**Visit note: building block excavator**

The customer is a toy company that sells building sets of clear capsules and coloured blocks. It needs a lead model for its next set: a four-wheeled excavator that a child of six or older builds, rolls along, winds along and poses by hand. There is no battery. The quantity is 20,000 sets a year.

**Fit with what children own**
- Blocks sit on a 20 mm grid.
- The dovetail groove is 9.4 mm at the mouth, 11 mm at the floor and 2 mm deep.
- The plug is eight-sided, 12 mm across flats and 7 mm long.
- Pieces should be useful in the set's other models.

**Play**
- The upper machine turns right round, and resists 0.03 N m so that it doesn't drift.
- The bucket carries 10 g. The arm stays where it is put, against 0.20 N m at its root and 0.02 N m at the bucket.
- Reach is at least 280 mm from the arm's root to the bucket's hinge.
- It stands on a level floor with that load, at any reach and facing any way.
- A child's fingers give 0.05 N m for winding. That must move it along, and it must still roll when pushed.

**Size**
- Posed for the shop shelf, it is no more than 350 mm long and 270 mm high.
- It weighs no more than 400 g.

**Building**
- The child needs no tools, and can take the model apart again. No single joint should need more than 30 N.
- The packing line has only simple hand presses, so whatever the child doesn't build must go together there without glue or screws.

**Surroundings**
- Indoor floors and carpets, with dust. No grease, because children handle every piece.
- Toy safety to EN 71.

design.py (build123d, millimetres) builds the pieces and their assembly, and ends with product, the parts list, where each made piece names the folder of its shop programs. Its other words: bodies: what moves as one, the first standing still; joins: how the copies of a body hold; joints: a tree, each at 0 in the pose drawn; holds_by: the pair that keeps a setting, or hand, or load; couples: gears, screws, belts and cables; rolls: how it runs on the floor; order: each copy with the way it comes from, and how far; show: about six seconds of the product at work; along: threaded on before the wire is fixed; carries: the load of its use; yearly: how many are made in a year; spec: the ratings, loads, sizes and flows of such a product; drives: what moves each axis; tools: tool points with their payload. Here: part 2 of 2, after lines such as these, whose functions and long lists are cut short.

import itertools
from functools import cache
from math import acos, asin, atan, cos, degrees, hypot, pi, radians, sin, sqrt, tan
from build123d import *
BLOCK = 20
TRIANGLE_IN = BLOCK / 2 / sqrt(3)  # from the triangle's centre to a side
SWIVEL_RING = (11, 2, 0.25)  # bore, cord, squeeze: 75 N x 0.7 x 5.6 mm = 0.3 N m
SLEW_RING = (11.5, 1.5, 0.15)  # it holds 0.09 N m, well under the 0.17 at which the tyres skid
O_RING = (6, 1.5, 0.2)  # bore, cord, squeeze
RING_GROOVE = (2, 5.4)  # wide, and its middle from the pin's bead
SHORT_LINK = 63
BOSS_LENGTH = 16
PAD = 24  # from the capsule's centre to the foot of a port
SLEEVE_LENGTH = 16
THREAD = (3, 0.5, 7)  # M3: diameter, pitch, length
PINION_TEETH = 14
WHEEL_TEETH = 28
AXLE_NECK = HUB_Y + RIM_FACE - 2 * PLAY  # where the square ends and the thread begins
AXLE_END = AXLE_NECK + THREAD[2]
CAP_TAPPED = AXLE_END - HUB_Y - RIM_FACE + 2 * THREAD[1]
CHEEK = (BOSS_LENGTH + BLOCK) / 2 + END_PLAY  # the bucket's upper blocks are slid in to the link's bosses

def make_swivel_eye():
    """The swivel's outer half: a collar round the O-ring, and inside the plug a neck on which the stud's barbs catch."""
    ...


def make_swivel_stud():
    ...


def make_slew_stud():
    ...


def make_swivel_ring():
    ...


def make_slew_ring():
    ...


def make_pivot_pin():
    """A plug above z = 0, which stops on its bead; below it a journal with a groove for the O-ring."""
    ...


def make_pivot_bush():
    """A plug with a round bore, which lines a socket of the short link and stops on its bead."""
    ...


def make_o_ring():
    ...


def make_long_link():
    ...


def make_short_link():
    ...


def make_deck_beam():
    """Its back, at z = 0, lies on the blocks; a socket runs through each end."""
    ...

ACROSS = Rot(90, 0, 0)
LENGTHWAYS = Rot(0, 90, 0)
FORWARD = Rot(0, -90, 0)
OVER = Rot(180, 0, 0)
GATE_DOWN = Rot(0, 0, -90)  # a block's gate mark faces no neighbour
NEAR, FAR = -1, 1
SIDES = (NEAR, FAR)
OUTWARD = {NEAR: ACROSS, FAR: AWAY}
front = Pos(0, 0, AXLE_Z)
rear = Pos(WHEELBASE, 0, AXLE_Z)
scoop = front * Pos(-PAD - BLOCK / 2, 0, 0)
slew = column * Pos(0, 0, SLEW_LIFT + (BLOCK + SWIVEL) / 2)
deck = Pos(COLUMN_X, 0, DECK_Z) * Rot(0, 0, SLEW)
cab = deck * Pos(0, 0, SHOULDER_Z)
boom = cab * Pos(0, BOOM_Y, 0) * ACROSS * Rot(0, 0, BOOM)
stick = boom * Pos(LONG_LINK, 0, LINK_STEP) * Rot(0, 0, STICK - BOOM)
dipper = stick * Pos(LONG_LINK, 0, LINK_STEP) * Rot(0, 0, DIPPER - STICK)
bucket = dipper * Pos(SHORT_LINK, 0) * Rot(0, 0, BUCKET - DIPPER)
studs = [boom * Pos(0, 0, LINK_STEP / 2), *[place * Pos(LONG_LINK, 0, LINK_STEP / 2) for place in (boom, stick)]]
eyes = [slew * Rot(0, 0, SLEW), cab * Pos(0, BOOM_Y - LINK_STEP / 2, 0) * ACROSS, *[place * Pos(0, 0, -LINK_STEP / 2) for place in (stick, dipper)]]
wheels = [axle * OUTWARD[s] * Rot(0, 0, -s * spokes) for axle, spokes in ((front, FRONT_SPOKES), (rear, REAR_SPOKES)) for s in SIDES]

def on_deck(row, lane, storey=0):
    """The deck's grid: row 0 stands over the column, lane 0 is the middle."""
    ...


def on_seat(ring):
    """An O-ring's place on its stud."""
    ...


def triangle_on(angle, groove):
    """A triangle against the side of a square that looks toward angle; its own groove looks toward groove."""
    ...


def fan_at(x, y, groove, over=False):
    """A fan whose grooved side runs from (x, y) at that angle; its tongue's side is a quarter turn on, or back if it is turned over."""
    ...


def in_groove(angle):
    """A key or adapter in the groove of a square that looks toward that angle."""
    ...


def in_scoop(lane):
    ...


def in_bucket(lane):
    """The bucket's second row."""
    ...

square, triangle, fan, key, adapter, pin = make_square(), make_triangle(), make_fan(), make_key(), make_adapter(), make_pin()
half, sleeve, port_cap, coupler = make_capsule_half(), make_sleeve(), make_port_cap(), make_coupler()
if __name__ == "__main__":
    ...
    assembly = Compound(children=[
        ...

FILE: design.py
        *[scoop * OUTWARD[s] * Pos(0, 0, BLOCK / 2) * adapter for s in SIDES],  # Adapter
        *[in_scoop(s) * square for s in SIDES],  # Blue square
        *[in_scoop(s) * triangle_on(90, 30) * triangle for s in SIDES],  # Blue triangle
        *[in_scoop(lane) * triangle_on(180, 120 * abs(lane)) * triangle for lane in (NEAR, 0, FAR)],  # Orange triangle
        *[in_scoop(s * 0.5) * fan_at(-BLOCK / 2 - 3 * TRIANGLE_IN, 0, -30, True) * fan for s in SIDES],  # Orange fan
        *[in_scoop(s * 1.5) * fan_at(-BLOCK / 2 - 3 * TRIANGLE_IN, 0, -30, True) * fan for s in SIDES],  # Yellow fan
        # deck: middle lane
        on_deck(-1, 0) * LENGTHWAYS * square,  # Orange square-2
        on_deck(0, 0) * square,  # Orange square-3
        *[on_deck(row, 0) * LENGTHWAYS * square for row in (1, 2)],  # Orange square
        *[on_deck(3, 0, storey) * square for storey in (0, 1)],  # Orange square
        *[on_deck(row, 0) * in_groove(angle) * adapter for row, angle in ((0, 180), (0, 0), (3, 180))],  # Adapter
        on_deck(1.5, 0) * LENGTHWAYS * pin,  # Pin-1
        on_deck(3, 0, 0.5) * pin,  # Pin-2
        *[on_deck(row, s / 2) * OUTWARD[s] * adapter for s in SIDES for row in (-1, 2)],  # Adapter
        # deck: side lanes
        *[on_deck(row, s) * ACROSS * GATE_DOWN * square for s in SIDES for row in (-1, 0, 1)],  # Yellow square
        on_deck(2, NEAR) * ACROSS * square,  # Green square-4
        on_deck(2, FAR) * ACROSS * square,  # Blue square-3
        *[on_deck(row, s) * ACROSS * in_groove(0) * key for s in SIDES for row in (-1, 0, 1)],  # Key
        on_deck(-1, NEAR) * ACROSS * triangle_on(90, 30) * triangle,  # Green triangle-1
        on_deck(-1, FAR) * ACROSS * triangle_on(90, 30) * triangle,  # Blue triangle-3
        *[on_deck(row, 1.5 * s) * ACROSS * pin for s in SIDES for row in (-1, 2)],  # Pin
        *[on_deck(-1, 1.5 * s) * OUTWARD[s] * make_deck_beam() for s in SIDES],  # Deck beam
        # deck: rear
        *[on_deck(2, s) * ACROSS * in_groove(90) * adapter for s in SIDES],  # Adapter
        on_deck(2, NEAR, 1) * Rot(0, 0, -90) * square,  # Green square-5
        on_deck(2, FAR, 1) * Rot(0, 0, 90) * square,  # Blue square-4
        *[on_deck(2, s, 1) * triangle_on(180, -120 * s) * triangle for s in SIDES],  # Yellow triangle
        *[on_deck(2.5, NEAR / 2, storey) * fan_at(0, 0, -90) * fan for storey in (0, 1)],  # Green fan
        *[on_deck(2.5, FAR / 2, storey) * fan_at(0, 0, 90, True) * fan for storey in (0, 1)],  # Blue fan
        *[on_deck(2, s, 1) * in_groove(0) * key for s in SIDES],  # Key
        *[on_deck(2, s, 1.5) * pin for s in SIDES],  # Pin
        *[on_deck(2, s, 1.5) * Pos(0, 0, SLEEVE_LENGTH / 2) * sleeve for s in SIDES],  # Sleeve
        # cab and arm
        *[cab * facing * Pos(0, 0, PAD) * port_cap for facing in (Location(), FORWARD)],  # Port cap
        cab * Pos(0, PAD + SLEEVE_LENGTH / 2, 0) * ACROSS * sleeve,  # Sleeve-4
        slew * make_slew_stud(),  # Slew stud-1
        slew * on_seat(SLEW_RING) * make_slew_ring(),  # Slew ring-1
        *[place * make_swivel_stud() for place in studs],  # Swivel stud
        *[place * on_seat(SWIVEL_RING) * make_swivel_ring() for place in studs],  # Swivel ring
        *[place * make_swivel_eye() for place in eyes],  # Swivel eye
        *[place * make_long_link() for place in (boom, stick)],  # Long link
        dipper * make_short_link(),  # Short link-1
        # bucket
        *[bucket * turn * Pos(0, 0, CHEEK - BLOCK / 2) * make_pivot_pin() for turn in (Location(), OVER)],  # Pivot pin
        *[bucket * turn * Pos(0, 0, CHEEK - BLOCK / 2 - RING_GROOVE[1]) * make_o_ring() for turn in (Location(), OVER)],  # O-ring
        *[dipper * Pos(SHORT_LINK, 0) * turn * Pos(0, 0, -BOSS_LENGTH / 2) * make_pivot_bush() for turn in (OVER, Location())],  # Pivot bush
        *[bucket * Pos(0, 0, -s * CHEEK) * square for s in SIDES],  # Yellow square
        *[in_bucket(s) * square for s in SIDES],  # Yellow square
        in_bucket(0) * square,  # Orange square-8
        *[in_bucket(s / 2) * pin for s in SIDES],  # Pin
        *[in_bucket(s) * in_groove(90) * key for s in SIDES],  # Key
        *[in_bucket(s) * triangle_on(270, 330) * triangle for s in SIDES],  # Yellow triangle
        *[in_bucket(s) * fan_at(BLOCK / 2, -BLOCK / 2, 330, True) * fan for s in SIDES],  # Yellow fan
    ])

COLOURS = {"Yellow": "#fdc010 plastic", "Orange": "#fb8a2b plastic", "Green": "#8fd044 plastic", "Blue": "#3fb2d8 plastic"}
BLACK, WHITE, GREY, DARK_GREY = "#1e1e22 plastic", "#f4f4f2 plastic", "#b4b7c4 plastic", "#666a74 plastic"
POM = "acetal (POM)"


def made(folder, material, finish):
    return {"folder": folder, "material": material, "finish": finish}


def thread(male, z0, z1):
    return {"male": male, "d": THREAD[0], "pitch": THREAD[1], "from": [0, 0, z0], "to": [0, 0, z1]}


def copies(piece, *numbers):
    return [f"{piece}-{n}" for n in numbers]


def point(place):
    return [round(v, 3) for v in place.position]


def way(place, x=0, y=0, z=0):
    """A direction of that place, in the product's frame."""
    return [round(v, 6) for v in (place * Pos(x, y, z)).position - place.position]


def wheel_pieces(*numbers):
    return [f"{piece}-{n}" for n in numbers for piece in ("Hub", "Rim", "Tyre", "Hub cap")]


def stud_pieces(n):
    """Stud and O-ring of the slew (1), shoulder (2), elbow (3) or wrist (4)."""
    return [f"Swivel stud-{n - 1}", f"Swivel ring-{n - 1}"] if n > 1 else ["Slew stud-1", "Slew ring-1"]


def brake(n):
    return [stud_pieces(n)[1], f"Swivel eye-{n}"]


def arm_joint(name, on, moves, place, span, holds_by, **more):
    """A friction hinge of the arm. It has no stop of its own: its range ends where the arm meets another piece or the floor."""
    return {"name": name, "type": "hinge", "on": on, "moves": moves, "at": point(place), "axis": way(place, z=1), "range": span, "holds_by": holds_by, **more}


DECK_PIECES = [
    *copies("Orange square", *range(2, 8)), *copies("Yellow square", *range(1, 7)), *copies("Green square", 4, 5), *copies("Blue square", 3, 4),
    "Green triangle-1", "Blue triangle-3", *copies("Yellow triangle", 1, 2), *copies("Green fan", 1, 2), *copies("Blue fan", 1, 2),
    *copies("Adapter", *range(4, 13)), *copies("Key", *range(1, 9)), *copies("Pin", *range(1, 9)), *copies("Deck beam", 1, 2),
    *copies("Capsule half", 5, 6), *copies("Sleeve", 2, 3, 4), *copies("Port cap", 2, 3), *copies("Swivel eye", 1, 2),
]
BUCKET_PIECES = [
    *copies("Yellow square", 7, 8, 9, 10), "Orange square-8", *copies("Yellow triangle", 3, 4), *copies("Yellow fan", 3, 4),
    *copies("Pivot pin", 1, 2), *copies("O-ring", 1, 2), *copies("Pin", 9, 10), *copies("Key", 9, 10),
]


def pushed(first, *others):
    """Push fits between one copy and each of the others."""
    return [[first, other, "press"] for other in others]


def put(names, place=None, travel=30, **towards):
    """A step of the assembly: the copies come from that direction of the place."""
    step = {"put": names.split(", ")}
    return {**step, "from": way(place, **towards), "travel": travel} if place else step


def group(name, *steps):
    return {"group": name, "steps": list(steps)}


def side_lane(s, squares, keys, triangle_name, adapter_name):
    """One side lane of the deck, slid together from its front block."""
    steps = [put(squares[0])]
    for block, key_name in zip(squares[1:], keys):
        steps += [put(key_name, deck, y=s), put(block, deck, y=s)]
    return [*steps, put(f"{triangle_name}, {adapter_name}", deck, y=s)]


def swivel(n):
    stud_name, ring_name = stud_pieces(n)
    return group(f"swivel {n}", put(stud_name), put(ring_name, eyes[n - 1], 15, z=1), put(f"Swivel eye-{n}", eyes[n - 1], 20, z=1))


def wheel_steps(n):
    place = wheels[n - 1]
    return [
        put(f"Hub-{n}", place, z=1),
        group(f"wheel {n}", put(f"Rim-{n}"), put(f"Tyre-{n}", place, 15, z=1)),
        put(f"@wheel {n}", place, z=1),
        put(f"Hub cap-{n}", place, z=1),
    ]


NEAR_LANE = [*copies("Yellow square", 1, 2, 3), "Green square-4"]
FAR_LANE = [*copies("Yellow square", 4, 5, 6), "Blue square-3"]

JOINS = [
    *[[f"Capsule half-{n}", f"Capsule half-{n + 1}", "press"] for n in (1, 3, 5)],
    *[[*stud_pieces(n), "press"] for n in (1, 2, 3, 4)],  # the ring is stretched on its seat
    *[[stud_pieces(n)[0], f"Swivel eye-{n}", "snap"] for n in (1, 2, 3, 4)],
    # chassis
    *pushed("Spacer pin-1", "Green square-1", "Green square-2"),
    *pushed("Adapter-1", "Green square-2", "Green square-3"),
    *pushed("Slew stud-1", "Green square-3"),
    *pushed("Green square-1", *copies("Capsule half", 1, 2)),
    *pushed("Green square-2", *copies("Capsule half", 3, 4)),
    *pushed("Port cap-1", *copies("Capsule half", 1, 2)),
    *pushed("Chassis beam-1", *copies("Capsule half", 1, 3)),
    *pushed("Chassis beam-2", *copies("Capsule half", 2, 4)),
    *pushed("Sleeve-1", *copies("Capsule half", 3, 4), "Bush-1"),
    # axles and drive
    *pushed("Axle-2", "Bevel wheel-1"),
    *[[f"Rim-{n}", f"Tyre-{n}", "press"] for n in (1, 2, 3, 4)],  # stretched over the rib
    *pushed("Shaft-1", "Pinion-1", "Coupler-1"),
    *pushed("Shaft-2", "Knob-1", "Coupler-2"),
    # scoop
    *pushed("Orange square-1", *copies("Capsule half", 1, 2), "Adapter-2", "Adapter-3"),
    *pushed("Blue square-1", "Adapter-2", "Blue triangle-1", "Orange triangle-1"),
    *pushed("Blue square-2", "Adapter-3", "Blue triangle-2", "Orange triangle-3"),
    *pushed("Orange triangle-1", "Yellow fan-1", "Orange fan-1"),
    *pushed("Orange triangle-2", "Orange fan-1", "Orange fan-2"),
    *pushed("Orange triangle-3", "Yellow fan-2", "Orange fan-2"),
    # deck
    *pushed("Orange square-3", "Swivel eye-1", "Adapter-4", "Adapter-5", "Capsule half-6"),
    *pushed("Orange square-2", *copies("Adapter", 4, 7, 9)),
    *pushed("Orange square-4", "Adapter-5", "Pin-1"),
    *pushed("Orange square-5", "Pin-1", *copies("Adapter", 6, 8, 10)),
    *pushed("Orange square-6", "Adapter-6", "Pin-2", "Green fan-1", "Blue fan-1"),
    *pushed("Orange square-7", "Pin-2", "Green fan-2", "Blue fan-2"),
    *[fit for first, lane in ((1, NEAR_LANE), (4, FAR_LANE)) for k in range(3) for fit in pushed(f"Key-{first + k}", *lane[k:k + 2])],
    *pushed("Yellow square-1", "Adapter-7", "Green triangle-1", "Pin-3"),
    *pushed("Yellow square-4", "Adapter-9", "Blue triangle-3", "Pin-5"),
    *pushed("Green square-4", "Adapter-8", "Adapter-11", "Pin-4"),
    *pushed("Blue square-3", "Adapter-10", "Adapter-12", "Pin-6"),
    *pushed("Deck beam-1", "Pin-3", "Pin-4"),
    *pushed("Deck beam-2", "Pin-5", "Pin-6"),
    *pushed("Green square-5", "Adapter-11", "Yellow triangle-1", "Key-7", "Pin-7"),
    *pushed("Blue square-4", "Adapter-12", "Yellow triangle-2", "Key-8", "Pin-8"),
    *pushed("Key-7", "Green fan-2"),
    *pushed("Key-8", "Blue fan-2"),
    *pushed("Pin-7", "Sleeve-2"),
    *pushed("Pin-8", "Sleeve-3"),
    # cab and arm
    *pushed("Port cap-2", "Capsule half-5"),
    *pushed("Port cap-3", *copies("Capsule half", 5, 6)),
    *pushed("Sleeve-4", *copies("Capsule half", 5, 6), "Swivel eye-2"),
    *pushed("Long link-1", "Swivel stud-1", "Swivel stud-2"),
    *pushed("Long link-2", "Swivel eye-3", "Swivel stud-3"),
    *pushed("Short link-1", "Swivel eye-4", "Pivot bush-1", "Pivot bush-2"),
    # bucket
    *pushed("Yellow square-7", "Pivot pin-1", "Key-9"),
    *pushed("Yellow square-8", "Pivot pin-2", "Key-10"),
    *[[f"Pivot pin-{n}", f"O-ring-{n}", "press"] for n in (1, 2)],  # stretched into the groove
    *pushed("Yellow square-9", "Pin-9", "Key-9", "Yellow triangle-3"),
    *pushed("Yellow square-10", "Pin-10", "Key-10", "Yellow triangle-4"),
    *pushed("Orange square-8", "Pin-9", "Pin-10"),
    *pushed("Yellow triangle-3", "Yellow fan-3"),
    *pushed("Yellow triangle-4", "Yellow fan-4"),
]

ORDER = [
    put("Green square-2"),
    put("Adapter-1", rear, x=1),
    put("Spacer pin-1", rear, x=-1),
    put("Green square-1", rear, x=-1),
    put("Green square-3", rear, z=1),
    group("front capsule", put("Capsule half-2"), put("Capsule half-1", front, y=-1), put("Axle-1", front, 90, y=-1)),
    put("@front capsule", front, x=-1),
    group("geared axle", put("Axle-2"), put("Bevel wheel-1", rear, 60, y=1)),
    group("stub shaft", put("Shaft-1"), put("Pinion-1", rear, x=-1), put("Coupler-1", rear, x=1), put("Cage-1", rear, x=-1)),
    group("gear capsule", put("Capsule half-4"), put("@geared axle", rear, 90, y=-1), put("@stub shaft", rear, 70, y=-1), put("Capsule half-3", rear, 70, y=-1)),
    put("@gear capsule", rear, x=1),
    put("Chassis beam-1", front, 40, y=-1),
    put("Chassis beam-2", front, 40, y=1),
    put("Port cap-1", front, z=1),
    put("Sleeve-1", rear, x=1),
    group("winder", put("Shaft-2"), put("Coupler-2", rear, x=-1), put("Bush-1", rear, x=1), put("Knob-1", rear, x=1)),
    put("@winder", rear, x=1),
    group(
        "scoop",
        put("Orange square-1"),
        put("Adapter-2, Adapter-3", scoop, x=-1),
        put("Blue square-1", scoop, y=-1),
        put("Blue square-2", scoop, y=1),
        put("Blue triangle-1", scoop, y=-1),
        put("Blue triangle-2", scoop, y=1),
        put("Orange triangle-3", scoop, y=1),
        put("Yellow fan-2", scoop, y=1),
        put("Orange fan-2", scoop, y=-1),
        put("Orange triangle-2", scoop, 50, y=-1),
        put("Orange fan-1", scoop, y=-1),
        put("Orange triangle-1", scoop, y=-1),
        put("Yellow fan-1", scoop, y=-1),
    ),
    put("@scoop", scoop, x=-1),
    *[step for n in (1, 2, 3, 4) for step in wheel_steps(n)],
    swivel(1),
    put("@swivel 1", slew, z=1),
    group("near lane", *side_lane(NEAR, NEAR_LANE, copies("Key", 1, 2, 3), "Green triangle-1", "Adapter-11")),
    group("far lane", *side_lane(FAR, FAR_LANE, copies("Key", 4, 5, 6), "Blue triangle-3", "Adapter-12")),
    group("tail", put("Orange square-6"), put("Adapter-6, Green fan-1, Blue fan-1", deck, z=1)),
    group(
        "deck",
        put("Orange square-3"),
        put("Adapter-4, Adapter-5", deck, z=1),
        put("Orange square-2", deck, x=-1),
        put("Orange square-4", deck, x=1),
        put("Pin-1", deck, x=1),
        put("Orange square-5", deck, x=1),
        put("Adapter-7, Adapter-9", deck, x=-1),
        put("Adapter-8, Adapter-10", deck, x=1),
        put("@near lane", deck, y=-1),
        put("@far lane", deck, y=1),
        put("@tail", deck, x=1),
        put("Pin-3, Pin-4", deck, y=-1),
        put("Deck beam-1", deck, y=-1),
        put("Pin-5, Pin-6", deck, y=1),
        put("Deck beam-2", deck, y=1),
        put("Green square-5, Blue square-4, Pin-2", deck, z=1),
        put("Orange square-7, Yellow triangle-1, Yellow triangle-2", deck, z=1),
        put("Green fan-2, Blue fan-2", deck, z=1),
        put("Key-7, Key-8, Pin-7, Pin-8", deck, z=1),
        put("Sleeve-2, Sleeve-3", deck, z=1),
    ),
    put("@deck", deck, z=1),
    group("cab", put("Capsule half-6"), put("Capsule half-5", cab, z=1), put("Port cap-2", cab, z=1), put("Port cap-3", cab, x=-1), put("Sleeve-4", cab, y=1)),
    put("@cab", cab, 50, z=1),
    group("dipper", put("Short link-1"), put("Pivot bush-1", bucket, z=1), put("Pivot bush-2", bucket, z=-1)),
    *[group(f"pivot {n}", put(f"Pivot pin-{n}"), put(f"O-ring-{n}", bucket, 10, z=s)) for n, s in enumerate(SIDES, 1)],
    group(
        "bucket",
        put("Orange square-8"),
        put("Pin-9", bucket, z=1),
        put("Pin-10", bucket, z=-1),
        put("Yellow square-9", bucket, z=1),
        put("Yellow square-10", bucket, z=-1),
        put("Key-10, Yellow triangle-4", bucket, z=-1),
        put("Yellow square-8, Yellow fan-4", bucket, z=-1),
        put("@pivot 2", bucket, z=1),
        put("@dipper", bucket, 45, z=1),
        put("@pivot 1", bucket, z=1),
        put("Key-9, Yellow triangle-3", bucket, z=1),
        put("Yellow square-7, Yellow fan-3", bucket, z=1),
    ),
    *[swivel(n) for n in (2, 3, 4)],
    put("@swivel 2", cab, y=1),
    put("Long link-1", cab, y=1),
    put("@swivel 3", cab, y=-1),
    put("Long link-2", cab, y=-1),
    put("@swivel 4", cab, y=-1),
    put("@bucket", cab, 15, y=-1),
]

product = {
    "name": "Building block excavator",
    "yearly": 20000,
    "pieces": {
        **{f"{colour} {shape}": made(shape, "ABS", finish) for shape in ("square", "triangle", "fan") for colour, finish in COLOURS.items()},
        "Key": made("key", "ABS", BLACK),
        "Adapter": made("adapter", "ABS", BLACK),
        "Pin": made("pin", "ABS", BLACK),
        "Spacer pin": made("spacer_pin", "ABS", BLACK),
        "Pivot pin": made("pivot_pin", "ABS", BLACK),
        "Pivot bush": made("pivot_bush", POM, BLACK),
        "Swivel stud": made("swivel_stud", POM, BLACK),
        "Slew stud": made("slew_stud", POM, GREY),
        "Swivel eye": made("swivel_eye", "ABS", BLACK),
        "Swivel ring": {"bought": f"ORING {SWIVEL_RING[0]}x{SWIVEL_RING[1]}", "material": "rubber NBR"},
        "Slew ring": {"bought": f"ORING {SLEW_RING[0]}x{SLEW_RING[1]}", "material": "rubber NBR"},
        "O-ring": {"bought": f"ORING {O_RING[0]}x{O_RING[1]}", "material": "rubber NBR"},
        "Long link": made("long_link", "ABS", WHITE),
        "Short link": made("short_link", "ABS", WHITE),
        "Chassis beam": made("chassis_beam", "ABS", WHITE),
        "Deck beam": made("deck_beam", "ABS", BLACK),
        "Capsule half": made("capsule_half", "PC", "clear"),
        "Sleeve": made("sleeve", "PC", "clear"),
        "Port cap": made("port_cap", "ABS", DARK_GREY),
        "Rim": made("rim", "ABS", GREY),
        "Tyre": made("tyre", "TPE", "black rubber"),
        "Hub": made("hub", POM, BLACK),
        "Hub cap": {**made("hub_cap", "ABS", BLACK), "threads": [thread(False, 0, CAP_TAPPED)]},
        "Axle": {**made("axle", "cold-heading steel C10C", "nickel"), "threads": [thread(True, s * AXLE_END, s * AXLE_NECK) for s in SIDES]},
        "Shaft": made("shaft", "cold-heading steel C10C", "nickel"),
        "Bevel wheel": made("bevel_wheel", POM, DARK_GREY),
        "Pinion": made("pinion", "PA6", DARK_GREY),
        "Cage": made("cage", "PC", "clear"),
        "Coupler": made("coupler", POM, WHITE),
        "Bush": made("bush", "PC", "clear"),
        "Knob": made("knob", "ABS", DARK_GREY),
    },
    "bodies": {
        "chassis": ["Green square-1", *stud_pieces(1)],
        "front axle": ["Axle-1", *wheel_pieces(1, 2)],
        "rear axle": ["Axle-2", "Bevel wheel-1", *wheel_pieces(3, 4)],
        "knob": ["Knob-1", "Pinion-1", *copies("Shaft", 1, 2), *copies("Coupler", 1, 2)],
        "deck": DECK_PIECES,
        "boom": ["Long link-1", *stud_pieces(2), *stud_pieces(3)],
        "stick": ["Long link-2", "Swivel eye-3", *stud_pieces(4)],
        "dipper": ["Short link-1", "Swivel eye-4", *copies("Pivot bush", 1, 2)],
        "bucket": BUCKET_PIECES,
    },
    "joints": [
        {"name": "front axle", "type": "hinge", "on": "chassis", "moves": "front axle", "at": point(front), "axis": [0, 1, 0]},
        {"name": "rear axle", "type": "hinge", "on": "chassis", "moves": "rear axle", "at": point(rear), "axis": [0, 1, 0]},
        {"name": "knob", "type": "hinge", "on": "chassis", "moves": "knob", "at": point(rear * Pos(PAD, 0, 0)), "axis": [1, 0, 0]},
        {"name": "slew", "type": "hinge", "on": "chassis", "moves": "deck", "at": point(slew), "axis": [0, 0, 1], "holds_by": brake(1)},
        arm_joint("shoulder", "deck", "boom", studs[0], [-147, 65], brake(2), after={"elbow": -78}),
        arm_joint("elbow", "boom", "stick", studs[1], [-214, 68], brake(3), after={"shoulder": -50, "wrist": -47}),
        arm_joint("wrist", "stick", "dipper", studs[2], [-201, 91], brake(4)),
        arm_joint("bucket", "dipper", "bucket", bucket, [-131, 39], ["O-ring-1", "Pivot bush-1"]),
    ],
    "joins": JOINS,
    "couples": [{"follows": "rear axle", "drive": "knob", "ratio": -PINION_TEETH / WHEEL_TEETH, "between": ["Bevel wheel-1", "Pinion-1"]}],
    "rolls": {"along": [-1, 0, 0], "wheels": [["front axle", "Tyre-1"], ["rear axle", "Tyre-3"]], "driven_by": "rear axle"},
    "drives": [],  # no motor, cell, board or cable: every axis is worked by hand
    "tools": [{"on": "Yellow fan-3", "at": point(in_bucket(NEAR) * fan_at(BLOCK / 2, -BLOCK / 2, 330) * Pos(BLOCK / 2, 0)), "payload_kg": 0.01}],
    "order": ORDER,
    # loaded, it stands on at least 12 degrees as posed, and on the level at any slew with the load out to 325; the arm takes it to 320.
    # Beyond 325 it could tip, first over the tail. Empty, it stands on at least 6 degrees with the arm straight
    "carries": [{"on": copies("Yellow fan", 3, 4), "newtons": 0.1}],
    "spec": {
        "grams": 310,
        "size": [288, None, 224],
        "work": [{"drive": "knob", "by": "finger", "out": "rear axle", "travel": 180, "newtons": 60}],
        "loads": [{"joint": joint, "newton_metres": torque} for joint, torque in (("knob", 0.05), ("slew", 0.03), ("shoulder", 0.2), ("elbow", 0.12), ("wrist", 0.05), ("bucket", 0.02))],
    },
    "show": [
        {"move": {"knob": 360, "shoulder": 10, "elbow": -25, "wrist": -20, "bucket": -45}, "seconds": 1.3},  # drive up and reach out
        {"move": {"shoulder": 33, "elbow": -20, "wrist": -5, "bucket": -36}, "seconds": 0.8},  # set the bucket down
        {"move": {"shoulder": 31, "elbow": -15, "wrist": 15, "bucket": 10}, "seconds": 0.8},  # scoop
        {"move": {"shoulder": -12, "elbow": -5, "wrist": 25, "bucket": 25}, "seconds": 0.8},  # lift
        {"move": {"slew": 70}, "seconds": 0.9},  # swing aside
        {"move": {"elbow": -20, "wrist": -25, "bucket": -60}, "seconds": 0.7},  # tip out
        {"move": {"knob": 0, "slew": 0, "shoulder": 0, "elbow": 0, "wrist": 0, "bucket": 0}, "seconds": 1.3},  # swing and roll back
    ],
}
